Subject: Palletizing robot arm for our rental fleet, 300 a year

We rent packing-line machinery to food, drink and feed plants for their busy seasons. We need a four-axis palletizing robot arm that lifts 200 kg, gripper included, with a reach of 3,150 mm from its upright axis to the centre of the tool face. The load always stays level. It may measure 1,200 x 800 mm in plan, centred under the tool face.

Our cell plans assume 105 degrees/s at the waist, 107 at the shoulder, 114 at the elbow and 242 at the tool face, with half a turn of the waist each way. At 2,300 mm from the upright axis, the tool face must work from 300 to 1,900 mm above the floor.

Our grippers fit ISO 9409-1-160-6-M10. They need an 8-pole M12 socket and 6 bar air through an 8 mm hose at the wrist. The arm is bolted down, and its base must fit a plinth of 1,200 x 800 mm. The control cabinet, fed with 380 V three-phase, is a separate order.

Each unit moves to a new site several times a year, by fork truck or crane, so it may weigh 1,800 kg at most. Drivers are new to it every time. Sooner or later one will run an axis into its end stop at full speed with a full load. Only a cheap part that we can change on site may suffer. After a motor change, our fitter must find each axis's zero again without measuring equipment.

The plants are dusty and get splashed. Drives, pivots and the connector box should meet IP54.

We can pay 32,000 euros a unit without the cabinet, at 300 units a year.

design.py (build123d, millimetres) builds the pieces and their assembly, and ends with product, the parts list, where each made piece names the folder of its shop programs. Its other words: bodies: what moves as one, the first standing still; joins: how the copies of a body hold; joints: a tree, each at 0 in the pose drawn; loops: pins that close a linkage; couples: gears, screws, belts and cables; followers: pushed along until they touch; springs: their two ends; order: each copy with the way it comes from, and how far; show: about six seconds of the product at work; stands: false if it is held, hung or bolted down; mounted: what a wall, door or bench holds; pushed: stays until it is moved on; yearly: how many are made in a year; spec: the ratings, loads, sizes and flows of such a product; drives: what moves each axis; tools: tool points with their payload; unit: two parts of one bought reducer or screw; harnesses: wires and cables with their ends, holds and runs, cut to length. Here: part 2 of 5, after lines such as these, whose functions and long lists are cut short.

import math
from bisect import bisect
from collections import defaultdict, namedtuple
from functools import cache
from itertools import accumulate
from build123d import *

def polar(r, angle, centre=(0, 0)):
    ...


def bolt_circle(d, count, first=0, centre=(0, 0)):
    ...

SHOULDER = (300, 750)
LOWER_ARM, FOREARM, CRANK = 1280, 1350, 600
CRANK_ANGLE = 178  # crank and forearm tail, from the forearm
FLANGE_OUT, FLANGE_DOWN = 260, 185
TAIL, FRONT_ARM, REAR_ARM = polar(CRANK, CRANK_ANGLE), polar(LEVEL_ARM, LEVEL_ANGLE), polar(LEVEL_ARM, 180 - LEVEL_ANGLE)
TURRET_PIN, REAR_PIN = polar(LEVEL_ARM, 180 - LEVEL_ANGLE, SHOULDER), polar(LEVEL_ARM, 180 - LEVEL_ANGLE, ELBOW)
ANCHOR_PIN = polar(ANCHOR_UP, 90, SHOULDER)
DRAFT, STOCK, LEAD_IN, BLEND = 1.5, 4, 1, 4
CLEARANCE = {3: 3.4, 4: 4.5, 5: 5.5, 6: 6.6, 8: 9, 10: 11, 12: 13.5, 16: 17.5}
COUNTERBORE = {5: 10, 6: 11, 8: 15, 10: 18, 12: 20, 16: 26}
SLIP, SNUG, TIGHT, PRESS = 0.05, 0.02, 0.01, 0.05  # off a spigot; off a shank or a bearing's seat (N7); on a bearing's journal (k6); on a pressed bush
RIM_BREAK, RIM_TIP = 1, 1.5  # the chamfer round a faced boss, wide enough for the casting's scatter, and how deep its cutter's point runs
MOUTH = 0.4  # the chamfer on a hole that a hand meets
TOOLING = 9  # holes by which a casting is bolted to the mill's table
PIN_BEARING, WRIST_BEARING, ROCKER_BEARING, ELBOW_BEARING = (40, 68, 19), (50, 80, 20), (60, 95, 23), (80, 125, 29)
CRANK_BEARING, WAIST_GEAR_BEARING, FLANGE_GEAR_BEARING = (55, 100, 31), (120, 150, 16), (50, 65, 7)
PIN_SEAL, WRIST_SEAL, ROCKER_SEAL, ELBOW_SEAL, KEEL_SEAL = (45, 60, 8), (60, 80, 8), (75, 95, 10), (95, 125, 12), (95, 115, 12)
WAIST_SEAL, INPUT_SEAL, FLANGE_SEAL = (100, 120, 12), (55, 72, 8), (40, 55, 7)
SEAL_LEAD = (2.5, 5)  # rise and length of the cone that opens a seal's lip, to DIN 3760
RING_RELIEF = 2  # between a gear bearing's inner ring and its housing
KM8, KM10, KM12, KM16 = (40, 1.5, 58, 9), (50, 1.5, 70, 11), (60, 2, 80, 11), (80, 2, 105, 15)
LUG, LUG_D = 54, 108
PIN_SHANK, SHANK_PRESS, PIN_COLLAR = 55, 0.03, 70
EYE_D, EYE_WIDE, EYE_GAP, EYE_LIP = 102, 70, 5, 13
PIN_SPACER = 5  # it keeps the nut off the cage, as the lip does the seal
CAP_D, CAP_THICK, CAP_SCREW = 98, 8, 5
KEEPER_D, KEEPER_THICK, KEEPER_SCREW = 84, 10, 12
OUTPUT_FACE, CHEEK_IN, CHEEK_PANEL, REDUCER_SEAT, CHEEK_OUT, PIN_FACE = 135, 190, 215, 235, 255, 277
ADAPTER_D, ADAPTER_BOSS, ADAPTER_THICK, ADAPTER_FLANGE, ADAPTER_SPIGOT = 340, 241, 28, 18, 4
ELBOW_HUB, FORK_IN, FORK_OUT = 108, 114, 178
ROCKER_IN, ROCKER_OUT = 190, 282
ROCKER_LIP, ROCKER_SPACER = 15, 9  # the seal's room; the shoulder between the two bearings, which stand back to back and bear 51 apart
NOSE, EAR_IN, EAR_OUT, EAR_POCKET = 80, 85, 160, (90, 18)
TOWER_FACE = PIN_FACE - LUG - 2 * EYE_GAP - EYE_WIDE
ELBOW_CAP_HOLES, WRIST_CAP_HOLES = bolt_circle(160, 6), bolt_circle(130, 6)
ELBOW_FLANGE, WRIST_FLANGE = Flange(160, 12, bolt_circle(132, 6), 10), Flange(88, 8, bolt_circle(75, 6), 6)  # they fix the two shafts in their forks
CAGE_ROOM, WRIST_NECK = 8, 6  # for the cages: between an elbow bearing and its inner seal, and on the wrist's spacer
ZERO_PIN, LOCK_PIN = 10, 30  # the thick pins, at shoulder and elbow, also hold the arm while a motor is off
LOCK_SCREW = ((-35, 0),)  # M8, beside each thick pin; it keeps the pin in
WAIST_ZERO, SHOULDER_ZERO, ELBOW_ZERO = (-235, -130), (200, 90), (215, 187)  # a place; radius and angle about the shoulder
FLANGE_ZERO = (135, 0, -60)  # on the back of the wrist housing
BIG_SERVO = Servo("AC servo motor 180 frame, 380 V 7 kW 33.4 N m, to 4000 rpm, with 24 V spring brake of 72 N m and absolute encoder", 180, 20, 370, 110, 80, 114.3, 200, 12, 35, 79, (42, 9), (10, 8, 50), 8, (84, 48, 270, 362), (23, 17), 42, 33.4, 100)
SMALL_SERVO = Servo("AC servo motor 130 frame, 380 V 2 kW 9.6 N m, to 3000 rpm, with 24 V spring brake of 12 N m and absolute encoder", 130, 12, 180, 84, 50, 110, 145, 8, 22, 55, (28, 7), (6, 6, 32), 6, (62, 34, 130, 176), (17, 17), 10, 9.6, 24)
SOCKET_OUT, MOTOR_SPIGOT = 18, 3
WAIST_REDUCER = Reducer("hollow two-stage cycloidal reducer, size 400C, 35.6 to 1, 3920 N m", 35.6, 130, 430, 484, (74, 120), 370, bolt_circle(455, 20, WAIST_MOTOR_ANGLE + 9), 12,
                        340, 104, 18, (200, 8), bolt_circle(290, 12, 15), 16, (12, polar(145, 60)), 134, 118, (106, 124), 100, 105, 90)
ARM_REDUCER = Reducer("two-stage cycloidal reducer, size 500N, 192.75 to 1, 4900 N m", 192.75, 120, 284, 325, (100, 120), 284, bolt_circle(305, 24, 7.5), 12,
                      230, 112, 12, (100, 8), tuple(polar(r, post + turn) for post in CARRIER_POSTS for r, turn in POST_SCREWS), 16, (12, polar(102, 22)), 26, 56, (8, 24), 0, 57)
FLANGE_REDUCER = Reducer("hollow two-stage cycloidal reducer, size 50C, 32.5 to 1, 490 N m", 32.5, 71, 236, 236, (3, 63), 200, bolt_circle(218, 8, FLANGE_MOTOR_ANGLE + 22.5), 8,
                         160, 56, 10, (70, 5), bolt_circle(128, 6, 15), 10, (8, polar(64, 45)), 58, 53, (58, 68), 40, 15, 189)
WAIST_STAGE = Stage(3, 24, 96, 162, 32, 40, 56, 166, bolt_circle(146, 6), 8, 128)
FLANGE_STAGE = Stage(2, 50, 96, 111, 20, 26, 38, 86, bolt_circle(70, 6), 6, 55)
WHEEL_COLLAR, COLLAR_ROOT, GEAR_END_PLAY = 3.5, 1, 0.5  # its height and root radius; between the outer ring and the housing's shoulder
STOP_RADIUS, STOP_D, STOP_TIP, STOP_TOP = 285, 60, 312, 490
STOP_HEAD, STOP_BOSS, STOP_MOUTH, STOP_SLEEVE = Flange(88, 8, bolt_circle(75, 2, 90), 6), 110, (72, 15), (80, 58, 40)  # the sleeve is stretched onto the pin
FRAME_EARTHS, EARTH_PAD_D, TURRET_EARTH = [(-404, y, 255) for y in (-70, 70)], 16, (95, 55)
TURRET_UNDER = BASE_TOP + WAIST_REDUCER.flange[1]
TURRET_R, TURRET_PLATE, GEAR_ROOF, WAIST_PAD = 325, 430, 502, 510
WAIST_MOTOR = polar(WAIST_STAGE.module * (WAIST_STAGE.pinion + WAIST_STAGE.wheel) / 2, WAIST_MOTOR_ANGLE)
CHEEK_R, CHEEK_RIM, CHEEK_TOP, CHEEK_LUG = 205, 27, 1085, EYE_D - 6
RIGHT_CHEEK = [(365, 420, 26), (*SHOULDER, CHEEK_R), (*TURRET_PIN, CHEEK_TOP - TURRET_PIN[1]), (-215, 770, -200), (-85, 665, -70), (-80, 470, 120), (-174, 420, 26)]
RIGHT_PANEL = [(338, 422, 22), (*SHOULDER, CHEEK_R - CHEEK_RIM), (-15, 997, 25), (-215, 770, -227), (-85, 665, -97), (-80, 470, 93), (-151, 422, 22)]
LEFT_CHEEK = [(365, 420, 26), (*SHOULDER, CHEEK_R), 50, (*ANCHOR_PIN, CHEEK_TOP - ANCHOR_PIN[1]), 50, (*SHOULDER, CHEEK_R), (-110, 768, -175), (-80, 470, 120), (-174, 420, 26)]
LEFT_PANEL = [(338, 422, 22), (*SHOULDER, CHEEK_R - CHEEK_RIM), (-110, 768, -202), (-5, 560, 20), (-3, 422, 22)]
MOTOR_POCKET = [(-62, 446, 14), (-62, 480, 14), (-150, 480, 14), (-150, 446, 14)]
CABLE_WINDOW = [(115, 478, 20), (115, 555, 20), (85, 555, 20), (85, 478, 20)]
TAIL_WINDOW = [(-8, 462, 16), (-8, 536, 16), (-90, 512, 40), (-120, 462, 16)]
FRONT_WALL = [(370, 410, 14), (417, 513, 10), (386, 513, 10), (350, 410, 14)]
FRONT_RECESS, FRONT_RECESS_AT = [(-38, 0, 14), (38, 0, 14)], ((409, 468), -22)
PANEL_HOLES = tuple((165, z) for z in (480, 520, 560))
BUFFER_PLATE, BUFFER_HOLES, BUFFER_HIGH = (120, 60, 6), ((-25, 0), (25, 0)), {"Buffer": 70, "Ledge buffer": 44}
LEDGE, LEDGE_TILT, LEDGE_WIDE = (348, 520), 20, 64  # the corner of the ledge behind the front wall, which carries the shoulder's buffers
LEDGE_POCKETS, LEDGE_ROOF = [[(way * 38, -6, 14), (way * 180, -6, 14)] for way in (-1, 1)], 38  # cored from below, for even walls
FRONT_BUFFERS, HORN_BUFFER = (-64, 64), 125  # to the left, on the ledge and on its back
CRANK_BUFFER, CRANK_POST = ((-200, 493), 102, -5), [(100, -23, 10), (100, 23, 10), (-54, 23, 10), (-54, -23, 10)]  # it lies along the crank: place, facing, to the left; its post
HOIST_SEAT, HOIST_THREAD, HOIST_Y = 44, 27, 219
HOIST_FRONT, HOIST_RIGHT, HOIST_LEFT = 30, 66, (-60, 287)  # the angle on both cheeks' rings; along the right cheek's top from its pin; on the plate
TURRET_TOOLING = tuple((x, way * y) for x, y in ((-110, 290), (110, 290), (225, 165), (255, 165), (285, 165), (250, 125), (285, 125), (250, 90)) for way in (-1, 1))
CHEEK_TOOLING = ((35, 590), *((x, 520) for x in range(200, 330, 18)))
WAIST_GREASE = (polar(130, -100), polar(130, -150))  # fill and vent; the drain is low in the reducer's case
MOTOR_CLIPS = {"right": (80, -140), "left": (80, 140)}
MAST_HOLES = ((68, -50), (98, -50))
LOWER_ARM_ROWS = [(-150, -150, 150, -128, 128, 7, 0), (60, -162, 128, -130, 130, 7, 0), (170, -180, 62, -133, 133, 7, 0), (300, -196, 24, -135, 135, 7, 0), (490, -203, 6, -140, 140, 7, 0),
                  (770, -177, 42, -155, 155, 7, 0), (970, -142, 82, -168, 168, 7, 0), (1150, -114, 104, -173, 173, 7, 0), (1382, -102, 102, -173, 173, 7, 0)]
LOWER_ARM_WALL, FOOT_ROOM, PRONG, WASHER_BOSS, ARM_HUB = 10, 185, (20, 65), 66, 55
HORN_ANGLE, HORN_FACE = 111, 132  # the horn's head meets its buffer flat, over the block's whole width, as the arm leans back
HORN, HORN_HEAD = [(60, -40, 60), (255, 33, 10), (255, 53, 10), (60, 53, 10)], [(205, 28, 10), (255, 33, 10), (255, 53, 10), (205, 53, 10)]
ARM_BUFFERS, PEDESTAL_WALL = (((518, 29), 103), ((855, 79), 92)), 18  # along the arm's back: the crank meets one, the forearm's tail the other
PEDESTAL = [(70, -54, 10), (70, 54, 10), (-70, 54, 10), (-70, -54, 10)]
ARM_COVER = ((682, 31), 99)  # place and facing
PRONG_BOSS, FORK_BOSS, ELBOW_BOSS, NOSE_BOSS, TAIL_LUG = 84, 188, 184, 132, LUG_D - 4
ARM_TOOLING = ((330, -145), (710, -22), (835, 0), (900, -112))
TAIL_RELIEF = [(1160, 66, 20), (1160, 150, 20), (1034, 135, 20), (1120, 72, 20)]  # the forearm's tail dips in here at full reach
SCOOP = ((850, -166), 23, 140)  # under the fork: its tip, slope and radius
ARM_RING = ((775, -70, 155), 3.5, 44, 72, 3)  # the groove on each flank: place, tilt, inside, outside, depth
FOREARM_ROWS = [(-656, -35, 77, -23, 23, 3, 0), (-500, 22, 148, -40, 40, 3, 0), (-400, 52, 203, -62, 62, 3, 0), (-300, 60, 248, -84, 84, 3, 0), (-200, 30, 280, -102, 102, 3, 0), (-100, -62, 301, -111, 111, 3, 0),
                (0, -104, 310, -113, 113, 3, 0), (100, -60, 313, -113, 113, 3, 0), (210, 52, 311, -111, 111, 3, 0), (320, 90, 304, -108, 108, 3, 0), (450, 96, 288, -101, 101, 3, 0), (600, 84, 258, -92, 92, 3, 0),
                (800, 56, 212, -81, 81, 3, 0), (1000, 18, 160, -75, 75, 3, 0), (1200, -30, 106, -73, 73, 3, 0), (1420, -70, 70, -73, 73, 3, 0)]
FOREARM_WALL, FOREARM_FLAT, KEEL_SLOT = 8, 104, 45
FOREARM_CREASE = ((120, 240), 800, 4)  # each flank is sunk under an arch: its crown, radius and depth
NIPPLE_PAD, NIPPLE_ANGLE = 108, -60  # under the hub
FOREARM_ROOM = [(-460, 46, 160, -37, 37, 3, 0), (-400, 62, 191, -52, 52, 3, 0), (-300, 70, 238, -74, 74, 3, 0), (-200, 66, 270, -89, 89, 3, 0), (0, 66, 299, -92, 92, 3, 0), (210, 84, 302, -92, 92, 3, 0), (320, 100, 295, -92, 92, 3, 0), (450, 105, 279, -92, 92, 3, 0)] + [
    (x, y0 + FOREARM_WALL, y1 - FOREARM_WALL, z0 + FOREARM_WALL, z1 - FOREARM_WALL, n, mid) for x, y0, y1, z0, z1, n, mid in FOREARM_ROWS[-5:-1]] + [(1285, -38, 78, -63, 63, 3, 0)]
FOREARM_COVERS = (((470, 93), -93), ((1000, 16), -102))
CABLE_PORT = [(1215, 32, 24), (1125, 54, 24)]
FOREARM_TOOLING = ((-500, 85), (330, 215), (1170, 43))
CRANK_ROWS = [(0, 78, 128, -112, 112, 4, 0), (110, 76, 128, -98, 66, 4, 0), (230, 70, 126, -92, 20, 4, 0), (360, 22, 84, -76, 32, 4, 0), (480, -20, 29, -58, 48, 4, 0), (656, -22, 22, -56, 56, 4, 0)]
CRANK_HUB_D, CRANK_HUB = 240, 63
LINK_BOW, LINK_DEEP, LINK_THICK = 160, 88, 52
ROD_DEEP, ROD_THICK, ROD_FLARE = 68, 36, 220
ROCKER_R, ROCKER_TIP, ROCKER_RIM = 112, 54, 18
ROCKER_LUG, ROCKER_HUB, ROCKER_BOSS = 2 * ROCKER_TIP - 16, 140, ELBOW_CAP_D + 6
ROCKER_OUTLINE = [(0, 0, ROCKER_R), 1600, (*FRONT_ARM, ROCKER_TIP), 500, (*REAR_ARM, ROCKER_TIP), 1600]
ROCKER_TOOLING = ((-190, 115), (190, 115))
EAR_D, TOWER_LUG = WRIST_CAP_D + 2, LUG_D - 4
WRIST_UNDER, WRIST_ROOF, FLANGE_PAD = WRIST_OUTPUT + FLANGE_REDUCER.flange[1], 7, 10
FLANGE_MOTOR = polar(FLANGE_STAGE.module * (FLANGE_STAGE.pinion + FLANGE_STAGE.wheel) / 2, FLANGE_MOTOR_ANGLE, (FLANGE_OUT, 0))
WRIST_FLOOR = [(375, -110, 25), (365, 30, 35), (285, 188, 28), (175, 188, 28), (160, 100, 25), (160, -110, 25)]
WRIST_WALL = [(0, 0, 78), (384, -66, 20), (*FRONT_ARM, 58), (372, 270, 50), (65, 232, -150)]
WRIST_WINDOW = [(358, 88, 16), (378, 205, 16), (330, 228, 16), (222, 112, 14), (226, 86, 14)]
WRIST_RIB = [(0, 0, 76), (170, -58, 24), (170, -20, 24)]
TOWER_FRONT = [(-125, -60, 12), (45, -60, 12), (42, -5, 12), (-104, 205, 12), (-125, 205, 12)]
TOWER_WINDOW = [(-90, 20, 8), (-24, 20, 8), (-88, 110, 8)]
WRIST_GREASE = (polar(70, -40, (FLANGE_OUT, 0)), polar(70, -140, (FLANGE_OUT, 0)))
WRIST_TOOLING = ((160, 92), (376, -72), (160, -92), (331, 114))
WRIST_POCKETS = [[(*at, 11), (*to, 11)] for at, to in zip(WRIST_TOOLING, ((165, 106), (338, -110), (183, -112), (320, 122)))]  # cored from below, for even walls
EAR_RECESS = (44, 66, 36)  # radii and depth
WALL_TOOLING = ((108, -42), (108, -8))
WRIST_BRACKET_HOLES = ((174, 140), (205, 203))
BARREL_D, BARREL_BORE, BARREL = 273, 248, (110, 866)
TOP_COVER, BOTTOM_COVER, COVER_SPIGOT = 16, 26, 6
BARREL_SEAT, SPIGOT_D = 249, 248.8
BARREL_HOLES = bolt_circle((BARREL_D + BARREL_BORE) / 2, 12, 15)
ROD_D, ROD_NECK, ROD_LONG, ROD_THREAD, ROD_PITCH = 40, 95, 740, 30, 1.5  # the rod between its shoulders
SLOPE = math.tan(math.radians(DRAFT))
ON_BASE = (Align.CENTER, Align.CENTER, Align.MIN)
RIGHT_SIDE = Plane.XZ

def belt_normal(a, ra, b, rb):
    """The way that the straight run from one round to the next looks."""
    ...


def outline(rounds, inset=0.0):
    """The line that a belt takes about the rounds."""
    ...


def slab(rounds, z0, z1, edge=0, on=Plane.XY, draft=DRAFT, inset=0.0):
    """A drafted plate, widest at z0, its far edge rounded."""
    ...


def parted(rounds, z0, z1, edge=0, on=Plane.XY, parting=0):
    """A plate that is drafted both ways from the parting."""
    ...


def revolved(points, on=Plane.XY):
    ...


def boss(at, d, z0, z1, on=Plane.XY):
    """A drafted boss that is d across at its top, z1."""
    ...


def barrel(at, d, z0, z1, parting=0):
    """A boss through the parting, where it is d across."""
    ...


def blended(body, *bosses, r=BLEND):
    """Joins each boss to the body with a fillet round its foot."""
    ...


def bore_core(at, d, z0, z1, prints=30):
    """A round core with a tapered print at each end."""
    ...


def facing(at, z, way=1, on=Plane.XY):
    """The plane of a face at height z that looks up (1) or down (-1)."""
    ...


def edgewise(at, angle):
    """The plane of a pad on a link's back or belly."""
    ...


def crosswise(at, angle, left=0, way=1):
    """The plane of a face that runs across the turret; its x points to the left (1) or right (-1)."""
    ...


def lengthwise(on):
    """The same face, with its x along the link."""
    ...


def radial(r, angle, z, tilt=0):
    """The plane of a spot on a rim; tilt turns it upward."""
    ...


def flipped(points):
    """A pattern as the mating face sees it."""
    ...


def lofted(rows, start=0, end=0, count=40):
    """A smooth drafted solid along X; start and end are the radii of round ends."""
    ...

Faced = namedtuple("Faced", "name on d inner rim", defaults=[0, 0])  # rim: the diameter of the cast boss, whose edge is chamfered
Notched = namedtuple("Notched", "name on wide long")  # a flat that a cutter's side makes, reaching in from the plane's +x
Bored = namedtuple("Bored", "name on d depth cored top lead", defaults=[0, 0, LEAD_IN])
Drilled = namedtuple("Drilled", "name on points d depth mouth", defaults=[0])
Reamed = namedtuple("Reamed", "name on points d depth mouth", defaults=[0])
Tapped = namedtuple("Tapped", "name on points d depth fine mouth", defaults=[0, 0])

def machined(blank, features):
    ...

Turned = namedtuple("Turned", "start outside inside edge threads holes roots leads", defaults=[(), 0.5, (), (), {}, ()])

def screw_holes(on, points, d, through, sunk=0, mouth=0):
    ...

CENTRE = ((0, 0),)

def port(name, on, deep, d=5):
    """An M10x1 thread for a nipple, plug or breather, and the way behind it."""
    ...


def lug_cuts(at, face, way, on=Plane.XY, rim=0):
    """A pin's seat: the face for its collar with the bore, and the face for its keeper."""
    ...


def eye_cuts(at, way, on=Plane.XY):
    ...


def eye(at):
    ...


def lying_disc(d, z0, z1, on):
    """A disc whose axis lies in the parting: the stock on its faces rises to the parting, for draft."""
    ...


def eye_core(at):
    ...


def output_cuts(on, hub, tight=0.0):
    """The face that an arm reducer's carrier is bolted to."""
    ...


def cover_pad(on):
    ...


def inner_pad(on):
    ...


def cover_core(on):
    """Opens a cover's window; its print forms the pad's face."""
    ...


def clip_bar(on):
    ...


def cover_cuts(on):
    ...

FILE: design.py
# ---- Turret
def gear_room_cuts(under, unit, stage, bearing, seal):
    """Seats over a hollow reducer: its pilot, the input sleeve's bearing, whose shoulder touches the outer ring only, and the cable tube's seal."""
    roof, cored = gear_roof(unit, stage), seal[0] + 6
    shoulder, relief = roof + bearing[2], bearing[1] - 0.3 * (bearing[1] - bearing[0])
    return [Faced("reducer face", under, unit.flange_d + 10, unit.pilot - 2 * STOCK - 2, unit.flange_d + 4), Bored("reducer pilot", under, unit.pilot, unit.length - unit.flange[1] + 2, unit.pilot - 2 * STOCK),
            Bored("gear bearing seat", under, bearing[1] - SNUG, shoulder, cored, roof), Bored("inner ring relief", under, relief, shoulder + RING_RELIEF, cored, shoulder, lead=0),
            Bored("seal seat", under, seal[1], shoulder + RING_RELIEF + seal[2], cored, shoulder + RING_RELIEF), Tapped("case screws", under, flipped(unit.case_holes), unit.case_screw, unit.case_screw + 12)]


def gear_roof(unit, stage):
    return stage.wheel_z + stage.wheel_wide + WHEEL_COLLAR + GEAR_END_PLAY - unit.flange[1]


def motor_cuts(on, servo, cored, turn=0):
    return [Bored("motor pilot", on, servo.pilot, MOTOR_SPIGOT + 2, cored), Tapped("motor screws", on, bolt_circle(servo.circle, 4, 45 + turn), servo.screw, 18)]


LEDGE_TOP = crosswise(polar(LEDGE_WIDE / 2, -LEDGE_TILT, LEDGE), 90 - LEDGE_TILT)
LEDGE_SEATS = [facing((left, 0), 0, on=LEDGE_TOP) for left in FRONT_BUFFERS]
HORN_SEAT, CRANK_SEAT = crosswise(polar(LEDGE_WIDE / 2, -90 - LEDGE_TILT, LEDGE), 180 - LEDGE_TILT, HORN_BUFFER), lengthwise(crosswise(*CRANK_BUFFER))
CHEEK_SLOPE = belt_normal(SHOULDER, CHEEK_R, TURRET_PIN, CHEEK_TOP - TURRET_PIN[1])
HOIST_SEATS = [*(Notched("hoist ring seat", crosswise(polar(CHEEK_R - STOCK, HOIST_FRONT, SHOULDER), HOIST_FRONT, way * HOIST_Y, way), HOIST_SEAT, 2 * HOIST_SEAT) for way in (-1, 1)),
               Notched("hoist ring seat", crosswise(polar(HOIST_RIGHT, CHEEK_SLOPE - 90, polar(CHEEK_TOP - TURRET_PIN[1] - STOCK, CHEEK_SLOPE, TURRET_PIN)), CHEEK_SLOPE, -HOIST_Y, -1), HOIST_SEAT, HOIST_SEAT),
               Notched("hoist ring seat", crosswise((HOIST_LEFT[0], TURRET_PLATE - 6), 90, HOIST_LEFT[1]), HOIST_SEAT, HOIST_SEAT)]
TURRET_SEAT, TURRET_PAD, STOP_FACE = facing((0, 0), TURRET_UNDER, -1), facing(WAIST_MOTOR, WAIST_PAD), facing((STOP_RADIUS, 0), TURRET_UNDER + STOCK, -1)
CHEEK_SEATS = [facing(SHOULDER, way * REDUCER_SEAT, way, RIGHT_SIDE) for way in (1, -1)]
TURRET_FIRST = [Drilled("tooling holes", facing((0, 0), TURRET_PLATE), TURRET_TOOLING, TOOLING, 42),
                *(Drilled("tooling holes", facing((0, 0), way * CHEEK_PANEL, way, RIGHT_SIDE), points, CLEARANCE[6], 27, MOUTH) for way, points in ((1, CHEEK_TOOLING), (-1, flipped(CHEEK_TOOLING))))]
TURRET_LUGS = [lug_cuts(TURRET_PIN, PIN_FACE, 1, RIGHT_SIDE, CHEEK_LUG), lug_cuts(ANCHOR_PIN, -PIN_FACE, -1, RIGHT_SIDE, CHEEK_LUG)]
TURRET_KEEPERS = [cuts[-1]._replace(d=KEEPER_D + 4, rim=0) for cuts in TURRET_LUGS]
TURRET_CUTS = [*gear_room_cuts(TURRET_SEAT, WAIST_REDUCER, WAIST_STAGE, WAIST_GEAR_BEARING, WAIST_SEAL),
               Faced("motor face", TURRET_PAD, 242, 84), *motor_cuts(TURRET_PAD, BIG_SERVO, 88),
               *(cut for seat in CHEEK_SEATS for cut in (Faced("reducer face", seat, ARM_REDUCER.flange_d + 5, ARM_REDUCER.body - 14), Bored("reducer seat", seat, ARM_REDUCER.body, REDUCER_SEAT - CHEEK_IN + 1, ARM_REDUCER.body - 12),
                                                         Tapped("case screws", seat, ARM_REDUCER.case_holes, ARM_REDUCER.case_screw, 26))),
               *TURRET_LUGS[0][:-1], *TURRET_LUGS[1][:-1]]
STOP_CUTS = [Bored("stop mouth", STOP_FACE, *STOP_MOUTH, STOP_D - 2 * STOCK), Bored("stop seat", STOP_FACE, STOP_D, STOP_TOP - TURRET_UNDER - STOCK + 1, STOP_D - 2 * STOCK, STOP_MOUTH[1])]
TURRET_LAST = [Tapped("grease ports", facing((0, 0), GEAR_ROOF), WAIST_GREASE, 10, 29, 1), Tapped("mast, clip and earth screws", facing((0, 0), GEAR_ROOF), (*MAST_HOLES, *MOTOR_CLIPS.values(), TURRET_EARTH), 6, 12),
               *(Tapped("buffer screws", seat, BUFFER_HOLES, 8, 17) for seat in (*LEDGE_SEATS, HORN_SEAT, CRANK_SEAT)), Tapped("stop screws", facing((STOP_RADIUS, 0), STOP_TOP), STOP_HEAD.holes, STOP_HEAD.screw, 14),
               *(Tapped("hoist ring", seat.on, CENTRE, 16, HOIST_THREAD, mouth=MOUTH) for seat in HOIST_SEATS), Tapped("dress pack screws", facing((0, 0), CHEEK_PANEL, 1, RIGHT_SIDE), PANEL_HOLES, 8, 28, mouth=MOUTH),
               *(cut for face, deep in ((facing(polar(*SHOULDER_ZERO, SHOULDER), -CHEEK_OUT, -1, RIGHT_SIDE), CHEEK_OUT - CHEEK_IN), (facing(polar(*ELBOW_ZERO, SHOULDER), CHEEK_PANEL, 1, RIGHT_SIDE), CHEEK_PANEL - CHEEK_IN))
                 for cut in (Reamed("locking hole", face, CENTRE, LOCK_PIN, deep + 2, MOUTH), Tapped("locking pin's screw", face, LOCK_SCREW, 8, 28, mouth=MOUTH))),
               Reamed("zeroing hole", facing(WAIST_ZERO, TURRET_PLATE), CENTRE, ZERO_PIN, TURRET_PLATE - TURRET_UNDER)]


def cheek(way, shape, panel, pin, windows):
    with BuildPart() as side:
        add(slab(shape, way * CHEEK_IN, way * CHEEK_OUT, 9, RIGHT_SIDE))
        add(slab(panel, way * (CHEEK_OUT + 1), way * CHEEK_PANEL, 8, RIGHT_SIDE), mode=Mode.SUBTRACT)
        add(boss(SHOULDER, 2 * CHEEK_R - 36, way * (CHEEK_IN + 5), way * (REDUCER_SEAT + STOCK), RIGHT_SIDE))
        fillet(side.edges(Select.NEW), 5)
        add(boss(pin, CHEEK_LUG, way * CHEEK_PANEL, way * (PIN_FACE + STOCK), RIGHT_SIDE))
        fillet(side.edges(Select.NEW), 3)
        add(boss(pin, KEEPER_D + 8, way * (CHEEK_IN - 1), way * (PIN_FACE - LUG - STOCK), RIGHT_SIDE), mode=Mode.SUBTRACT)
        add(boss(SHOULDER, ARM_REDUCER.body - 11, way * CHEEK_OUT, way * (CHEEK_IN - 1), RIGHT_SIDE), mode=Mode.SUBTRACT)
        add([slab(window, way * (CHEEK_PANEL + 1), way * (CHEEK_IN - 1), on=RIGHT_SIDE) for window in windows], mode=Mode.SUBTRACT)
    return side.part


@cache
def turret_casting():
    under, roof, pilot_r = TURRET_UNDER + STOCK, TURRET_UNDER + gear_roof(WAIST_REDUCER, WAIST_STAGE), WAIST_REDUCER.pilot / 2 - STOCK
    with BuildPart() as turret:
        add(slab([(0, 0, TURRET_R), (345, -215, 30), (345, 215, 30)], under, TURRET_PLATE + 5))
        with BuildSketch(Plane.YZ):  # the plate's top falls to both sides, for draft
            Polygon((-400, 0), (400, 0), (400, TURRET_PLATE - 6), (CHEEK_IN, TURRET_PLATE), (-CHEEK_IN, TURRET_PLATE), (-400, TURRET_PLATE - 6), align=None)
        extrude(amount=500, both=True, mode=Mode.INTERSECT)
        add(revolved([(0, under), (205, under), (205, TURRET_PLATE - 2), (184, TURRET_PLATE + 14), (180, GEAR_ROOF - 8), (172, GEAR_ROOF), (0, GEAR_ROOF)]))
        add(cheek(1, RIGHT_CHEEK, RIGHT_PANEL, TURRET_PIN, [CABLE_WINDOW, TAIL_WINDOW]))
        add(cheek(-1, LEFT_CHEEK, LEFT_PANEL, ANCHOR_PIN, [CABLE_WINDOW]))
        add(boss(WAIST_MOTOR, 246, 700, WAIST_PAD + STOCK), mode=Mode.SUBTRACT)
        add(slab([(*corner, 19) for corner in bolt_circle(BIG_SERVO.circle, 4, 45, WAIST_MOTOR)], TURRET_PLATE - 8, WAIST_PAD + STOCK, 11))
        add(slab(MOTOR_POCKET, -CHEEK_OUT - 1, -CHEEK_IN - 14, 6, RIGHT_SIDE), mode=Mode.SUBTRACT)
        with BuildSketch(RIGHT_SIDE):
            add(Face(outline(FRONT_WALL)))
        extrude(amount=CHEEK_IN + 5, both=True)
        add(slab(FRONT_RECESS, 2, -5, 2, crosswise(*FRONT_RECESS_AT), 10), mode=Mode.SUBTRACT)
        with Locations(LEDGE_TOP):
            Box(2 * CHEEK_IN + 10, LEDGE_WIDE, 100, align=(Align.CENTER, Align.CENTER, Align.MAX))
            Box(2 * FRONT_BUFFERS[1] + BUFFER_PLATE[0] + 8, LEDGE_WIDE, 40, align=ON_BASE, mode=Mode.SUBTRACT)
        add(slab(CRANK_POST, -72, 1, on=CRANK_SEAT))
        add(slab(CRANK_POST, 10, 0, on=CRANK_SEAT, inset=-0.5), mode=Mode.SUBTRACT)
        add([boss((0, 0), WAIST_REDUCER.flange_d + 4, under + 1, TURRET_UNDER - STOCK), boss((STOP_RADIUS, 0), STOP_BOSS, TURRET_PLATE - 8, STOP_TOP)])
        add([slab(pocket, -140, -LEDGE_ROOF, 6, LEDGE_TOP) for pocket in LEDGE_POCKETS], mode=Mode.SUBTRACT)
        with Locations((STOP_RADIUS, 0, TURRET_UNDER)):
            Cylinder(STOP_D / 2 - STOCK, STOP_TOP - TURRET_UNDER, align=ON_BASE, mode=Mode.SUBTRACT)
        add(revolved([(0, 380), (pilot_r, 380), (pilot_r, TURRET_UNDER + 14), (162, TURRET_UNDER + 32), (160, roof + 4), (154, roof + 10), (98, roof + 10), (90, roof), (53, roof), (53, 520), (0, 520)]), mode=Mode.SUBTRACT)
        with Locations((*WAIST_MOTOR, TURRET_UNDER + 22)):  # the pinion's room
            Cylinder(44, 120, align=ON_BASE, mode=Mode.SUBTRACT)
    return turret.part


@cache
def make_turret():
    return machined(turret_casting(), TURRET_FIRST + TURRET_CUTS + STOP_CUTS + TURRET_KEEPERS + HOIST_SEATS + TURRET_LAST)


# ---- Lower arm
ARM_PAD, ARM_SEATS = edgewise(*ARM_COVER), [edgewise(*seat) for seat in ARM_BUFFERS]
HORN_SIDE = Plane.XY.rotated((0, 0, HORN_ANGLE))
FOOT_OPENING = [(0, 0, FOOT_ROOM), (210, 76, 50), (*polar(235, HORN_ANGLE + 11), 56)]
ARM_FIRST = [Drilled("tooling holes", facing((0, 0), way * 170, way), points, TOOLING, 75) for way, points in ((1, ARM_TOOLING), (-1, flipped(ARM_TOOLING)))]
ARM_CUTS = [*output_cuts(facing((0, 0), -OUTPUT_FACE, -1), ARM_HUB),
            Faced("crank shaft face", facing((0, 0), PRONG[1]), PRONG_BOSS + 8, rim=PRONG_BOSS), Bored("crank shaft seat", facing((0, 0), PRONG[1]), PIN_SHANK, PRONG[1] - PRONG[0] + STOCK + 1),
            *(cut for way in (1, -1) for on in [facing((LOWER_ARM, 0), way * FORK_OUT, way)]
              for cut in (Faced("fork face", on, FORK_BOSS, ELBOW_SEAL[0] - 10, FORK_BOSS - 2 * SLOPE * FORK_OUT), Bored("elbow shaft seat", on, ELBOW_SEAL[0], FORK_OUT - FORK_IN + 1, ELBOW_SEAL[0] - 2 * STOCK)))]
ARM_WASHER_FACE = Faced("washer face", facing((0, 0), PRONG[0], -1), WASHER_BOSS + 4, 32)
ARM_LAST = [*cover_cuts(ARM_PAD), Tapped("sleeve screws", facing((LOWER_ARM, 0), -FORK_OUT, -1), ELBOW_FLANGE.holes, ELBOW_FLANGE.screw, 25), *(Tapped("buffer screws", lengthwise(seat), BUFFER_HOLES, 8, PEDESTAL_WALL + 4) for seat in ARM_SEATS),
            Reamed("locking hole", facing(polar(SHOULDER_ZERO[0], SHOULDER_ZERO[1] - 90), -OUTPUT_FACE, -1), CENTRE, LOCK_PIN, 35)]


def pedestal(seat, deep, wall=0):
    """A buffer's hollow seat; its flanks spread the blow toward the arm's corners."""
    return slab(PEDESTAL, -deep, -wall, 2, seat, 20, wall - deep * math.tan(math.radians(20)) - 2)


def horn_head():
    return slab(HORN_HEAD, BUFFER_PLATE[0] / 2 - HORN_BUFFER, 1 - BUFFER_PLATE[0] / 2 - HORN_BUFFER, 4, HORN_SIDE, inset=-1)


@cache
def lower_arm_skin():
    with BuildPart() as arm:
        add(lofted(LOWER_ARM_ROWS, 150, 102, 48))
        add(boss((0, 0), CRANK_HUB_D, ARM_HUB - OUTPUT_FACE + 5, -OUTPUT_FACE - STOCK))
        add([slab(HORN, ARM_HUB - OUTPUT_FACE + 5, -HORN_FACE, 4, HORN_SIDE), horn_head()])
        add([pedestal(seat, 66) for seat in ARM_SEATS])
        add([barrel((LOWER_ARM, 0), FORK_BOSS, -FORK_OUT - STOCK, FORK_OUT + STOCK), cover_pad(ARM_PAD)])
        at, tilt, inside, outside, deep = ARM_RING
        groove = Pos(at) * Rot(0, -tilt, 0) * revolved([(inside / 2 - 2, deep), (inside / 2 + 2, -deep), (outside / 2 - 2, -deep), (outside / 2 + 2, deep)])
        add([groove, groove.mirror(Plane.XY)], mode=Mode.SUBTRACT)
    return arm.part


def scoop(wall=0):
    tip, slope, r = SCOOP
    return Solid.make_cylinder(r + wall, 420, Plane((*polar(r, slope - 90, tip), 0), x_dir=(*polar(1, slope - 90), 0), z_dir=(*polar(1, slope), 0)).offset(-80))


@cache
def lower_arm_prints():
    """The cores' ends: they open the foot, the fork with its scoop, the bores and the cover's window."""
    return [parted(FOOT_OPENING, ARM_HUB - OUTPUT_FACE, 150, 8),
            parted([(LOWER_ARM, 0, 178), (1085, -118, 18), (1085, -190, 18)], -FORK_IN, FORK_IN, 8), parted(TAIL_RELIEF, 10 - FORK_IN, FORK_IN - 10, 6),
            scoop() & parted([(1140, -190, 10), (1140, -40, 10), (860, -150, 20), (860, -180, 20)], 4 - FORK_IN, FORK_IN - 4),
            bore_core((0, 0), ARM_REDUCER.spigot[0] - 2 * STOCK, -OUTPUT_FACE - STOCK, -70),
            bore_core((LOWER_ARM, 0), ELBOW_SEAL[0] - 2 * STOCK, -FORK_OUT - STOCK, FORK_OUT + STOCK), cover_core(ARM_PAD)]


@cache
def lower_arm_core():
    w = LOWER_ARM_WALL
    with BuildPart() as core:
        add(lofted([(x, y0 + w, y1 - w, z0 + w, z1 - w, n, mid) for x, y0, y1, z0, z1, n, mid in LOWER_ARM_ROWS[1:-1]], count=22))
        with Locations((565, 0)):
            Box(1000, 600, 600, mode=Mode.INTERSECT)
        add([pedestal(seat, 80, PEDESTAL_WALL) for seat in ARM_SEATS])
        add([scoop(w), inner_pad(ARM_PAD), clip_bar(ARM_PAD), slab(FOOT_OPENING, -200, 200, draft=0, inset=-2.4 * w)], mode=Mode.SUBTRACT)
        with BuildSketch(Plane.XZ):  # the hub's plate runs out into the wall
            Polygon((0, -160), (640, -160), (0, -70), align=None)
        extrude(amount=300, both=True, mode=Mode.SUBTRACT)
        add(parted([(300, -125, 25), (300, -25, 25), (100, -5, 25), (100, -115, 25)], -72, 12, 10))  # cable ways through both bulkheads
        add(parted([(1150, -20, 25), (1150, 55, 25), (990, 38, 25), (990, -30, 25)], -55, 55, 10))
        for end in lower_arm_prints():
            add(end)
        add(parted([(0, 0, 58), (200, -150, 25), (215, -15, 25)], PRONG[0] + 3, PRONG[1] - 3, 6, parting=PRONG[0] + 20), mode=Mode.SUBTRACT)
        add([boss((0, 0), d, PRONG[0] + 20, z) for d, z in ((WASHER_BOSS, PRONG[0] - STOCK), (PRONG_BOSS, PRONG[1] + STOCK))], mode=Mode.SUBTRACT)
        add(horn_head(), mode=Mode.SUBTRACT)
    return core.part


@cache
def make_lower_arm():
    return machined(lower_arm_skin() - lower_arm_core(), ARM_FIRST + ARM_CUTS + [ARM_WASHER_FACE] + ARM_LAST)


# ---- Forearm
FOREARM_PADS = [edgewise(*cover) for cover in FOREARM_COVERS]
ELBOW_SEAT, WRIST_SEAT = ELBOW_SEAL[2] + 1 + ELBOW_BEARING[2], WRIST_SEAL[2] + 2 + WRIST_BEARING[2]
ELBOW_CORED, GREASE_GAP = KEEL_SEAL[1] - 2 * STOCK, ELBOW_HUB - ELBOW_SEAT - CAGE_ROOM / 2
NIPPLE_SEATS = [radial(NIPPLE_PAD - SLOPE * GREASE_GAP, NIPPLE_ANGLE, way * GREASE_GAP, way * DRAFT) for way in (1, -1)]
FOREARM_FIRST = [Drilled("tooling holes", facing((0, 0), way * z, way), ((x, way * y),), TOOLING, deep) for way in (1, -1) for (x, y), z, deep in zip(FOREARM_TOOLING, (44, 106, 76), (45, 30, 30))][:-1]  # the last bolt passes the cable port
FOREARM_CUTS = [*lug_cuts(TAIL, LUG / 2, 1, rim=TAIL_LUG - SLOPE * LUG),
                *(cut for way in (1, -1) for hub, nose in [(facing((0, 0), way * ELBOW_HUB, way), facing((FOREARM, 0), way * NOSE, way))]
                  for cut in (Faced("hub face", hub, ELBOW_BOSS + 2, ELBOW_CORED - 2, ELBOW_BOSS - 2 * SLOPE * ELBOW_HUB), Bored("elbow bearing seat", hub, ELBOW_BEARING[1] - SNUG, ELBOW_SEAT, ELBOW_CORED),
                              Bored("inner seal seat", hub, KEEL_SEAL[1], ELBOW_HUB - KEEL_SLOT + 0.5, ELBOW_CORED, ELBOW_SEAT), Faced("nose face", nose, NOSE_BOSS + 4, 70, NOSE_BOSS - 2 * SLOPE * NOSE), Bored("wrist bearing seat", nose, WRIST_BEARING[1] - SNUG, WRIST_SEAT, 72)))]
FOREARM_LAST = [*(cut for pad in FOREARM_PADS for cut in cover_cuts(pad)), *(cut for seat in NIPPLE_SEATS for cut in port("grease", seat, NIPPLE_PAD - KEEL_SEAL[1] / 2, 4))]


@cache
def forearm_skin():
    with BuildPart() as arm:
        add(lofted(FOREARM_ROWS, 56, 70, 72))
        Box(4000, 1000, 2 * FOREARM_FLAT, mode=Mode.INTERSECT)
        crown, r, deep = FOREARM_CREASE
        add([revolved([(0, -deep), (r, -deep), (r + 2 * deep, deep), (0, deep)], facing(polar(r, -90, crown), way * FOREARM_FLAT, way)) for way in (1, -1)], mode=Mode.SUBTRACT)
        add([barrel((0, 0), ELBOW_BOSS, -ELBOW_HUB - STOCK, ELBOW_HUB + STOCK), barrel((FOREARM, 0), NOSE_BOSS, -NOSE - STOCK, NOSE + STOCK), barrel(TAIL, TAIL_LUG, -LUG / 2 - STOCK, LUG / 2 + STOCK)])
        add([cover_pad(pad) for pad in FOREARM_PADS])
        add(parted([(60, -20, 6), (NIPPLE_PAD - 6, -9, 6), (NIPPLE_PAD - 6, 9, 6), (60, 20, 6)], -80, 80, 3, Plane.XY.rotated((0, 0, NIPPLE_ANGLE))))
    return arm.part

@cache
def forearm_prints():
    return [parted([(100, -130, 20), (100, 130, 20), (-195, 130, 20), (-195, -130, 20)], -KEEL_SLOT, KEEL_SLOT, 8), slab(CABLE_PORT, -30, -125),
            bore_core((0, 0), ELBOW_CORED, -ELBOW_HUB - STOCK, ELBOW_HUB + STOCK), *map(cover_core, FOREARM_PADS), bore_core((FOREARM, 0), 72, -NOSE - STOCK, NOSE + STOCK)]


@cache
def forearm_core():
    with BuildPart() as core:
        add(lofted(FOREARM_ROOM, count=24))
        add([*map(inner_pad, FOREARM_PADS), *map(clip_bar, FOREARM_PADS)], mode=Mode.SUBTRACT)
        for end in forearm_prints():
            add(end)
    return core.part


@cache
def make_forearm():
    return machined(forearm_skin() - forearm_core(), FOREARM_FIRST + FOREARM_CUTS + FOREARM_LAST)


# ---- Crank: parted across its hub, so its own y points to the robot's right
CRANK_SIDE = Plane((0, 0, 0), x_dir=(1, 0, 0), z_dir=(0, 1, 0))
CRANK_FIRST = [Drilled("tooling holes", facing((0, 0), z, 1, CRANK_SIDE), (at,), TOOLING, 64) for at, z in (((160, -25), 130), ((160, 18), 130), ((160, 62), 130), ((520, -20), 30), ((520, 20), 30))]
CRANK_CUTS = [*output_cuts(facing((0, 0), OUTPUT_FACE, 1, CRANK_SIDE), CRANK_HUB, TIGHT), Faced("hub face", facing((0, 0), OUTPUT_FACE - CRANK_HUB, -1, CRANK_SIDE), CRANK_HUB_D + 6, 90, CRANK_HUB_D), *lug_cuts((CRANK, 0), LUG / 2, 1, CRANK_SIDE, LUG_D)]
CRANK_LAST = [Reamed("locking hole", facing(polar(ELBOW_ZERO[0], ELBOW_ZERO[1] - CRANK_ANGLE), 128, 1, CRANK_SIDE), CENTRE, LOCK_PIN, 35)]


@cache
def crank_skin():
    with BuildPart() as crank:
        add(lofted(CRANK_ROWS, end=56, count=30))
        add([lying_disc(CRANK_HUB_D, OUTPUT_FACE - CRANK_HUB, OUTPUT_FACE, CRANK_SIDE), lying_disc(LUG_D, -LUG / 2, LUG / 2, facing((CRANK, 0), 0, 1, CRANK_SIDE))])
    return crank.part


def crank_core():
    return CRANK_SIDE * bore_core((0, 0), ARM_REDUCER.spigot[0] - 2 * STOCK, OUTPUT_FACE - CRANK_HUB - 2 * STOCK, OUTPUT_FACE + 2 * STOCK)


@cache
def make_crank():
    return machined(crank_skin() - crank_core(), CRANK_FIRST + CRANK_CUTS + CRANK_LAST)


# ---- Drive link and levelling rods
def link_skin(rows, length):
    return blended(lofted(rows, count=30), [eye((0, 0)), eye((length, 0))], r=6)


def link(skin, length, cuts):
    return machined(skin - [eye_core((0, 0)), eye_core((length, 0))], cuts)


def bow(x):
    return 4 * LINK_BOW * x * (LOWER_ARM - x) / LOWER_ARM ** 2


def link_tooling(length, thick, rise=lambda x: 0):
    return [Drilled("tooling holes", facing((0, 0), thick / 2 + 8), tuple((x, round(rise(x))) for x in (110, length - 110)), CLEARANCE[6], thick + 16)]


@cache
def drive_link_skin():
    return link_skin([(x, bow(x) - LINK_DEEP / 2, bow(x) + LINK_DEEP / 2, -LINK_THICK / 2, LINK_THICK / 2, 3, 0) for x in range(0, LOWER_ARM + 1, 80)], LOWER_ARM)


@cache
def rod_skin(length):
    stations = [(0, 14, 7), (ROD_FLARE / 2, 5, 3), (ROD_FLARE, 1, 0), (length / 2, 0, 0), (length - ROD_FLARE, 1, 0), (length - ROD_FLARE / 2, 5, 3), (length, 14, 7)]
    return link_skin([(x, -ROD_DEEP / 2 - deep, ROD_DEEP / 2 + deep, -ROD_THICK / 2 - thick, ROD_THICK / 2 + thick, 4, 0) for x, deep, thick in stations], length)


LINK_FIRST, LOWER_ROD_FIRST, UPPER_ROD_FIRST = link_tooling(LOWER_ARM, LINK_THICK, bow), link_tooling(LOWER_ARM, ROD_THICK), link_tooling(FOREARM, ROD_THICK)
LINK_CUTS = eye_cuts((0, 0), 1) + eye_cuts((LOWER_ARM, 0), 1)
UPPER_ROD_CUTS = eye_cuts((0, 0), -1) + eye_cuts((FOREARM, 0), 1)


@cache
def make_drive_link():
    return link(drive_link_skin(), LOWER_ARM, LINK_FIRST + LINK_CUTS)


@cache
def make_lower_rod():
    return link(rod_skin(LOWER_ARM), LOWER_ARM, LOWER_ROD_FIRST + LINK_CUTS)


@cache
def make_upper_rod():
    return link(rod_skin(FOREARM), FOREARM, UPPER_ROD_FIRST + UPPER_ROD_CUTS)


# ---- Rocker
ROCKER_PARTING, ROCKER_FACE, ROCKER_BACK = PIN_FACE - LUG / 2, facing((0, 0), ROCKER_OUT), facing((0, 0), ROCKER_IN, -1)
ROCKER_CORED, ROCKER_SHOULDER = ROCKER_BEARING[1] - 2 * STOCK, ROCKER_IN + ROCKER_LIP + ROCKER_BEARING[2]
ROCKER_FIRST = [Drilled("tooling holes", facing((0, 0), PIN_FACE - 10), ROCKER_TOOLING, TOOLING, 40)]
ROCKER_CUTS = [*(cut for at in (REAR_ARM, FRONT_ARM) for cut in lug_cuts(at, PIN_FACE, 1, rim=ROCKER_LUG - SLOPE * LUG)),
               Faced("cap face", ROCKER_FACE, ROCKER_BOSS + 6, ROCKER_CORED - 2, ROCKER_BOSS), Bored("outer bearing seat", ROCKER_FACE, ROCKER_BEARING[1] - SNUG, ROCKER_OUT - ROCKER_SHOULDER - ROCKER_SPACER, ROCKER_CORED),
               Tapped("cap screws", ROCKER_FACE, ELBOW_CAP_HOLES, CAP_SCREW, 12),
               Faced("hub face", ROCKER_BACK, ROCKER_HUB + 6, ROCKER_CORED - 2, ROCKER_HUB), Bored("inner bearing and seal seat", ROCKER_BACK, ROCKER_BEARING[1] - SNUG, ROCKER_SHOULDER - ROCKER_IN, ROCKER_CORED)]


@cache
def rocker_skin():
    half = LUG / 2 - 2
    with BuildPart() as rocker:
        add(parted(ROCKER_OUTLINE, ROCKER_PARTING - half, ROCKER_PARTING + half, 6, parting=ROCKER_PARTING))
        for way, floor in ((1, 14), (-1, 6)):
            add(slab(ROCKER_OUTLINE, ROCKER_PARTING + way * (half + 1), ROCKER_PARTING + way * floor, 5, draft=10, inset=ROCKER_RIM), mode=Mode.SUBTRACT)
        add([barrel(at, ROCKER_LUG, PIN_FACE - LUG - STOCK, PIN_FACE + STOCK, ROCKER_PARTING) for at in (FRONT_ARM, REAR_ARM)])
    return blended(rocker.part, boss((0, 0), ROCKER_HUB, ROCKER_PARTING, ROCKER_IN - STOCK), boss((0, 0), ROCKER_BOSS, ROCKER_PARTING, ROCKER_OUT + STOCK))


def rocker_core():
    return bore_core((0, 0), ROCKER_CORED, ROCKER_IN - STOCK, ROCKER_OUT + STOCK)


@cache
def make_rocker():
    return machined(rocker_skin() - rocker_core(), ROCKER_FIRST + ROCKER_CUTS)


# ---- Wrist housing
WRIST_SEAT_FACE, WRIST_PAD = facing((FLANGE_OUT, 0), WRIST_UNDER, -1), facing(FLANGE_MOTOR, FLANGE_PAD)
WALL_IN, WALL_OUT = TOWER_FACE - 25, TOWER_FACE - 3
WRIST_FIRST = [Drilled("tooling holes", facing((0, 0), WRIST_ROOF), WRIST_TOOLING, TOOLING, 22),
               *(Drilled("tooling holes", facing((0, 0), way * WALL_OUT, way, RIGHT_SIDE), points, TOOLING, 45) for way, points in ((1, WALL_TOOLING), (-1, flipped(WALL_TOOLING))))]
WRIST_CUTS = [*gear_room_cuts(WRIST_SEAT_FACE, FLANGE_REDUCER, FLANGE_STAGE, FLANGE_GEAR_BEARING, FLANGE_SEAL),
              Faced("motor face", WRIST_PAD, 176, 100), *motor_cuts(WRIST_PAD, SMALL_SERVO, 102), *lug_cuts(FRONT_ARM, TOWER_FACE, 1, RIGHT_SIDE, TOWER_LUG - SLOPE * LUG),
              *(cut for way in (1, -1) for on in [facing((0, 0), way * EAR_OUT, way, RIGHT_SIDE)]
                for cut in (Faced("cap face", on, EAR_D + 8, 50, EAR_D), Bored("nut pocket", on, *EAR_POCKET, 52), Bored("wrist shaft seat", on, WRIST_SEAL[0], EAR_OUT - EAR_IN + 1, 52, EAR_POCKET[1]),
                            Tapped("cap screws", on, WRIST_CAP_HOLES, CAP_SCREW, 12)))]
EAR_FLOOR = EAR_OUT - EAR_POCKET[1]
WRIST_LAST = [Tapped("grease ports", facing((0, 0), WRIST_ROOF), WRIST_GREASE, 10, 29, 1), Tapped("bracket screws", facing((0, 0), WRIST_UNDER + STOCK, -1), flipped(WRIST_BRACKET_HOLES), 6, 15),
              Tapped("shaft screws", facing((0, 0), EAR_FLOOR, 1, RIGHT_SIDE), WRIST_FLANGE.holes, WRIST_FLANGE.screw, 20), Reamed("zeroing hole", Plane(FLANGE_ZERO, z_dir=(-1, 0, 0)), CENTRE, ZERO_PIN, 12)]


@cache
def wrist_casting():
    under, roof, r = WRIST_UNDER + STOCK, WRIST_UNDER + gear_roof(FLANGE_REDUCER, FLANGE_STAGE), FLANGE_REDUCER.pilot / 2
    front = Plane((412, 0, 0), x_dir=(0, 1, 0), z_dir=(polar(1, -11)[0], 0, polar(1, -11)[1]))
    with BuildPart() as wrist:
        add(slab(WRIST_WALL, WALL_IN, WALL_OUT, 5, RIGHT_SIDE))
        add(slab(WRIST_WINDOW, WALL_OUT + 1, WALL_IN - 1, on=RIGHT_SIDE), mode=Mode.SUBTRACT)
        add(slab(TOWER_FRONT, -22, 0, 5, front) - slab(TOWER_WINDOW, 1, -23, on=front))
        add(slab(WRIST_FLOOR, under, WRIST_ROOF, 6))
        add([slab(WRIST_RIB, way * 100, way * (WALL_OUT - 2), 6, RIGHT_SIDE) for way in (1, -1)])
        add([boss((0, 0), EAR_D, way * EAR_IN, way * (EAR_OUT + STOCK), RIGHT_SIDE) for way in (1, -1)])
        add(RIGHT_SIDE * barrel(FRONT_ARM, TOWER_LUG, TOWER_FACE - LUG - STOCK, TOWER_FACE + STOCK, WALL_IN))
        add(boss((FLANGE_OUT, 0), FLANGE_REDUCER.flange_d + 4, under + 1, WRIST_UNDER - STOCK))
        add(slab([(*corner, 12) for corner in bolt_circle(SMALL_SERVO.circle, 4, 45, FLANGE_MOTOR)], 0, FLANGE_PAD + STOCK))
        add(revolved([(0, -100), (r - STOCK, -100), (r - STOCK, under + 1), (r + 2, under + 7), (r + 2, roof), (23, roof), (23, 20), (0, 20)], facing((FLANGE_OUT, 0), 0)), mode=Mode.SUBTRACT)
        add(revolved([(0, -60), (56, -60), (56, FLANGE_PAD - 5), (51, FLANGE_PAD), (51, 20), (0, 20)], facing(FLANGE_MOTOR, 0)), mode=Mode.SUBTRACT)
        add([slab(pocket, under - 1, WRIST_ROOF - 20, 3) for pocket in WRIST_POCKETS], mode=Mode.SUBTRACT)
        near, far, deep = EAR_RECESS
        add([revolved([(near, way * (EAR_IN - 1)), (far, way * (EAR_IN - 1)), (far - 3, way * (EAR_IN + deep)), (near + 3, way * (EAR_IN + deep))], RIGHT_SIDE) for way in (1, -1)], mode=Mode.SUBTRACT)
        add(boss(FRONT_ARM, 28, TOWER_FACE - LUG - STOCK - 1, WALL_IN - 2, RIGHT_SIDE), mode=Mode.SUBTRACT)
        with Locations(RIGHT_SIDE):
            Cylinder(26, 400, mode=Mode.SUBTRACT)
    return wrist.part


@cache
def make_wrist_housing():
    return machined(wrist_casting(), WRIST_FIRST + WRIST_CUTS + WRIST_LAST)


# ---- Balancer head and rod eye: the balancer's axis is their x
def endwise(x, way=1):
    return Plane((x, 0, 0), x_dir=(0, 0, 1), z_dir=(way, 0, 0))


HEAD_CUTS = eye_cuts((0, 0), 1)
HEAD_BACK, HEAD_FRONT, HEAD_SEAT = BARREL[0] - TOP_COVER, BARREL[0] + COVER_SPIGOT, BARREL_BORE - 6
HEAD_SPIGOT = [(SPIGOT_D / 2 - LEAD_IN, HEAD_FRONT), (SPIGOT_D / 2, HEAD_FRONT - LEAD_IN), (SPIGOT_D / 2, BARREL[0]), (BARREL_D / 2 - RIM_BREAK, BARREL[0]), (BARREL_D / 2 + 1, BARREL[0] - RIM_BREAK - 1)]
HEAD_HOLES = screw_holes(endwise(HEAD_BACK, -1), BARREL_HOLES, 6, TOP_COVER)
ROD_LOCK = (ROD_NECK - 17, 0)  # a set screw keeps the springs from unscrewing the rod
ROD_EYE_CUTS = [*eye_cuts((0, 0), 1), Tapped("set screw", facing(ROD_LOCK, -29, -1), CENTRE, 8, 18), Faced("rod face", endwise(ROD_NECK), 64), Tapped("rod thread", endwise(ROD_NECK), CENTRE, ROD_THREAD, 36, ROD_PITCH)]


@cache
def head_skin():
    with BuildPart() as head:
        add(parted([(0, 0, 48), (HEAD_BACK, -62, 10), (HEAD_BACK, 62, 10)], -28, 28, 6))
        add(lying_disc(BARREL_D, HEAD_BACK, HEAD_FRONT, endwise(0)))
    return blended(head.part, eye((0, 0)), r=3)


@cache
def make_balancer_head():
    turnings = revolved([(0, HEAD_FRONT), *HEAD_SPIGOT, (BARREL_D / 2 + 1, HEAD_FRONT + 10), (0, HEAD_FRONT + 10)], endwise(0))
    return machined(head_skin() - [eye_core((0, 0)), turnings], [*HEAD_CUTS, Faced("screw seat", endwise(HEAD_BACK, -1), BARREL_D + 6, HEAD_SEAT, BARREL_D), *HEAD_HOLES])


@cache
def rod_eye_skin():
    return blended(eye((0, 0)), revolved([(0, 20), (31, 20), (28, ROD_NECK + STOCK - 1), (0, ROD_NECK + STOCK)], endwise(0)))


@cache
def make_rod_eye():
    return machined(rod_eye_skin() - eye_core((0, 0)), ROD_EYE_CUTS)


# ---- Motor adapter
ADAPTER_TOP, ADAPTER_RIM = facing((0, 0), ADAPTER_THICK), facing((0, 0), ADAPTER_FLANGE)
ADAPTER_PILOT, ADAPTER_PORTS, ADAPTER_SUNK = ARM_REDUCER.carrier_d + 2 * ARM_REDUCER.race - SLIP, bolt_circle(216, 2, 90), 10
ADAPTER_BACK = [Faced("reducer face and spigot", facing((0, 0), 0, -1), ADAPTER_D + 6, ADAPTER_PILOT, ADAPTER_D)]
ADAPTER_FRONT = [Faced("motor face", ADAPTER_TOP, 250, 60, ADAPTER_BOSS), motor_cuts(ADAPTER_TOP, BIG_SERVO, 62)[0], Bored("seal seat", ADAPTER_TOP, INPUT_SEAL[1], ADAPTER_THICK, 62, MOTOR_SPIGOT + 2)]
ADAPTER_FIRST = [Tapped("motor screws", ADAPTER_TOP, bolt_circle(BIG_SERVO.circle, 4, 45), BIG_SERVO.screw, 18),  # blind: the grease room lies behind them
                 Tapped("grease ports", ADAPTER_TOP, ADAPTER_PORTS, 10, ADAPTER_THICK + ADAPTER_SPIGOT + 3, 1)]
ADAPTER_LAST = screw_holes(ADAPTER_RIM, ARM_REDUCER.case_holes, ARM_REDUCER.case_screw, ADAPTER_FLANGE, ADAPTER_SUNK, MOUTH)
WEEP_HOLE = Drilled("weep hole", radial(121, -75, ADAPTER_THICK - 6), CENTRE, 6.5, 86)  # what passes the seal drips out here, and stays out of the motor


def adapter_skin():
    r, hub, rim = ADAPTER_D / 2, ADAPTER_BOSS / 2, ADAPTER_FLANGE
    return revolved([(0, -ADAPTER_SPIGOT), (r + 0.2, -ADAPTER_SPIGOT), (r - 0.4, rim - 2), (r - 2.4, rim), (hub + 4.5, rim), (hub + 2, rim + 0.8), (hub + 0.5, rim + 3), (hub - 0.5, ADAPTER_THICK + STOCK), (0, ADAPTER_THICK + STOCK)])


def adapter_core():
    return bore_core((0, 0), 62, -ADAPTER_SPIGOT, ADAPTER_THICK + STOCK)


@cache
def make_motor_adapter():
    return machined(adapter_skin() - adapter_core(), ADAPTER_FIRST + ADAPTER_BACK + ADAPTER_FRONT + ADAPTER_LAST + [WEEP_HOLE])


# ======== Turned pieces ========

RELIEF, RELIEF_DEEP = 3, 3
PIN_SHOULDER = EYE_GAP + EYE_LIP
PIN_PAIR = PIN_SHOULDER + 2 * PIN_BEARING[2]
PIN_NUT = PIN_PAIR + PIN_SPACER
PIN_END = PIN_NUT + KM8[3] + 2
ELBOW_RING, WRIST_RING = ELBOW_HUB - ELBOW_SEAT + ELBOW_BEARING[2], NOSE - WRIST_SEAT + WRIST_BEARING[2]
ROCKER_PAIR = ROCKER_SHOULDER + ROCKER_SPACER + ROCKER_BEARING[2]
ROCKER_NUT, ELBOW_NUT, WRIST_NUT = ROCKER_PAIR + ROCKER_SPACER, FORK_OUT + ELBOW_FLANGE.thick, EAR_FLOOR + 1
CRANK_COLLAR, CRANK_COLLAR_D = 7, 63.5  # the abutment of a BS2-2211-2RS, which clears its seal


def end_thread(z, way, d, depth):
    return Tapped("end thread", facing((0, 0), z, way), CENTRE, d, depth)


def tube(outside, bore, length, edge=0.5):
    return Turned(0, [(outside, length)], [(bore, length)], edge)


def cap(d, thick, spigot, reach, recess, holes):
    return Turned(-reach, [(spigot - SLIP, 0), (d, thick)], [(recess, 0), (0, thick)] * bool(recess), 1, (), screw_holes(facing((0, 0), thick), holes, CAP_SCREW, thick, CAP_SCREW, MOUTH))


def cone_spacer(bore, half, ends, middle, neck, sealed=False):
    """Stands between two inner rings, and is ground to the length that they measure, for 0.03 of preload; its necks clear the cages."""
    return Turned(-half, [(ends, neck - half), (middle, half - neck), (ends, half)], [(bore + 0.2, half)], leads=(neck - half, half - neck) * sealed)


def flange_holes(flange, z, way=1):
    return screw_holes(facing((0, 0), z, way), flange.holes, flange.screw, flange.thick)


def cable_tube(unit, top):
    return Turned(-unit.spigot[1], [(unit.tube + 8, 4 - unit.spigot[1]), (unit.tube + PRESS, 20), (unit.tube, top)], [(unit.tube - 10, top)], 1.5, leads=(top,))


LINK_PIN = Turned(2 - LUG, [(PIN_SHANK + SHANK_PRESS, 0), (PIN_COLLAR, EYE_GAP - 1), (PIN_SEAL[0], PIN_SHOULDER), (PIN_BEARING[0] - SNUG, PIN_NUT - 1 - RELIEF), (KM8[0] - RELIEF_DEEP, PIN_NUT - 1), (KM8[0], PIN_END)], (), 0.5,
                  [(*KM8[:2], PIN_END, PIN_NUT - 1)], [end_thread(2 - LUG, -1, KEEPER_SCREW, 26)], {0: 1, EYE_GAP - 1: 3, PIN_SHOULDER: 1})
ELBOW_SHAFT = Turned(-PIN_FACE - PIN_END, [(KM8[0], 1 - PIN_FACE - PIN_NUT), (KM8[0] - RELIEF_DEEP, 1 + RELIEF - PIN_FACE - PIN_NUT), (PIN_BEARING[0] - SNUG, -PIN_FACE - PIN_SHOULDER), (PIN_SEAL[0], 1 - PIN_FACE - EYE_GAP),
                                           (PIN_COLLAR, -ELBOW_NUT - KM16[3] - 3), (KM16[0], 1 - ELBOW_NUT), (KM16[0] - RELIEF_DEEP, 5 - ELBOW_NUT), (ELBOW_BEARING[0] - SNUG, ELBOW_RING), (ELBOW_SEAL[0] - SNUG, ROCKER_IN - 4),
                                           (ROCKER_SEAL[0], ROCKER_IN + ROCKER_LIP), (ROCKER_BEARING[0] - SNUG, ROCKER_NUT - 5), (KM12[0] - RELIEF_DEEP, ROCKER_NUT - 1), (KM12[0], ROCKER_NUT + KM12[3] + 1)], (), 0.5,
                     [(*KM8[:2], -PIN_FACE - PIN_END, 1 - PIN_FACE - PIN_NUT), (*KM16[:2], -ELBOW_NUT - KM16[3] - 3, 1 - ELBOW_NUT), (*KM12[:2], ROCKER_NUT + KM12[3] + 1, ROCKER_NUT - 1)],
                     [Drilled("tommy bar hole", radial(PIN_COLLAR / 2, 0, 20 - PIN_FACE), CENTRE, 12, 20)], {-PIN_FACE - PIN_SHOULDER: 1, 1 - PIN_FACE - EYE_GAP: 3, ROCKER_IN - 4: 3}, (ELBOW_RING, ROCKER_IN + ROCKER_LIP))
WRIST_SHAFT = Turned(-WRIST_NUT - KM10[3] - 2, [(KM10[0], 1 - WRIST_NUT), (KM10[0] - RELIEF_DEEP, 1 + RELIEF - WRIST_NUT), (WRIST_BEARING[0] - SNUG, WRIST_RING), (WRIST_SEAL[0] - SNUG, EAR_FLOOR), (WRIST_FLANGE.d, EAR_FLOOR + WRIST_FLANGE.thick)], (), 1,
                     [(*KM10[:2], -WRIST_NUT - KM10[3] - 2, 1 - WRIST_NUT)], flange_holes(WRIST_FLANGE, EAR_FLOOR + WRIST_FLANGE.thick))
CRANK_SHAFT = Turned(2 + PRONG[0] - PRONG[1], [(PIN_SHANK + SHANK_PRESS, 0), (CRANK_COLLAR_D, CRANK_COLLAR), (CRANK_BEARING[0] + TIGHT, CRANK_COLLAR + CRANK_BEARING[2]), (52, CRANK_COLLAR + CRANK_BEARING[2] + 2.15), (CRANK_BEARING[0], 45)], (), 0.3,
                     (), [end_thread(2 + PRONG[0] - PRONG[1], -1, KEEPER_SCREW, 26)], {0: 1, CRANK_COLLAR: 0.8})  # groove to DIN 471
KEEPER_GRIP = 6
KEEPER = Turned(0, [(KEEPER_D, KEEPER_THICK)], [(CLEARANCE[KEEPER_SCREW], KEEPER_GRIP), (COUNTERBORE[KEEPER_SCREW], KEEPER_THICK)], 1)
CRANK_WASHER = KEEPER._replace(outside=[(WASHER_BOSS, KEEPER_THICK)])
PIN_SPACER_RING, ROCKER_SPACER_RING = tube(46, PIN_BEARING[0] + 0.2, PIN_SPACER, 0.3), tube(67, ROCKER_BEARING[0] + 0.2, ROCKER_SPACER, 0.3)
ELBOW_SPACER = cone_spacer(ELBOW_BEARING[0], ELBOW_HUB - ELBOW_SEAT, 88, KEEL_SEAL[0], CAGE_ROOM - SEAL_LEAD[1], sealed=True)
WRIST_SPACER = cone_spacer(WRIST_BEARING[0], NOSE - WRIST_SEAT, 57, 67, WRIST_NECK)
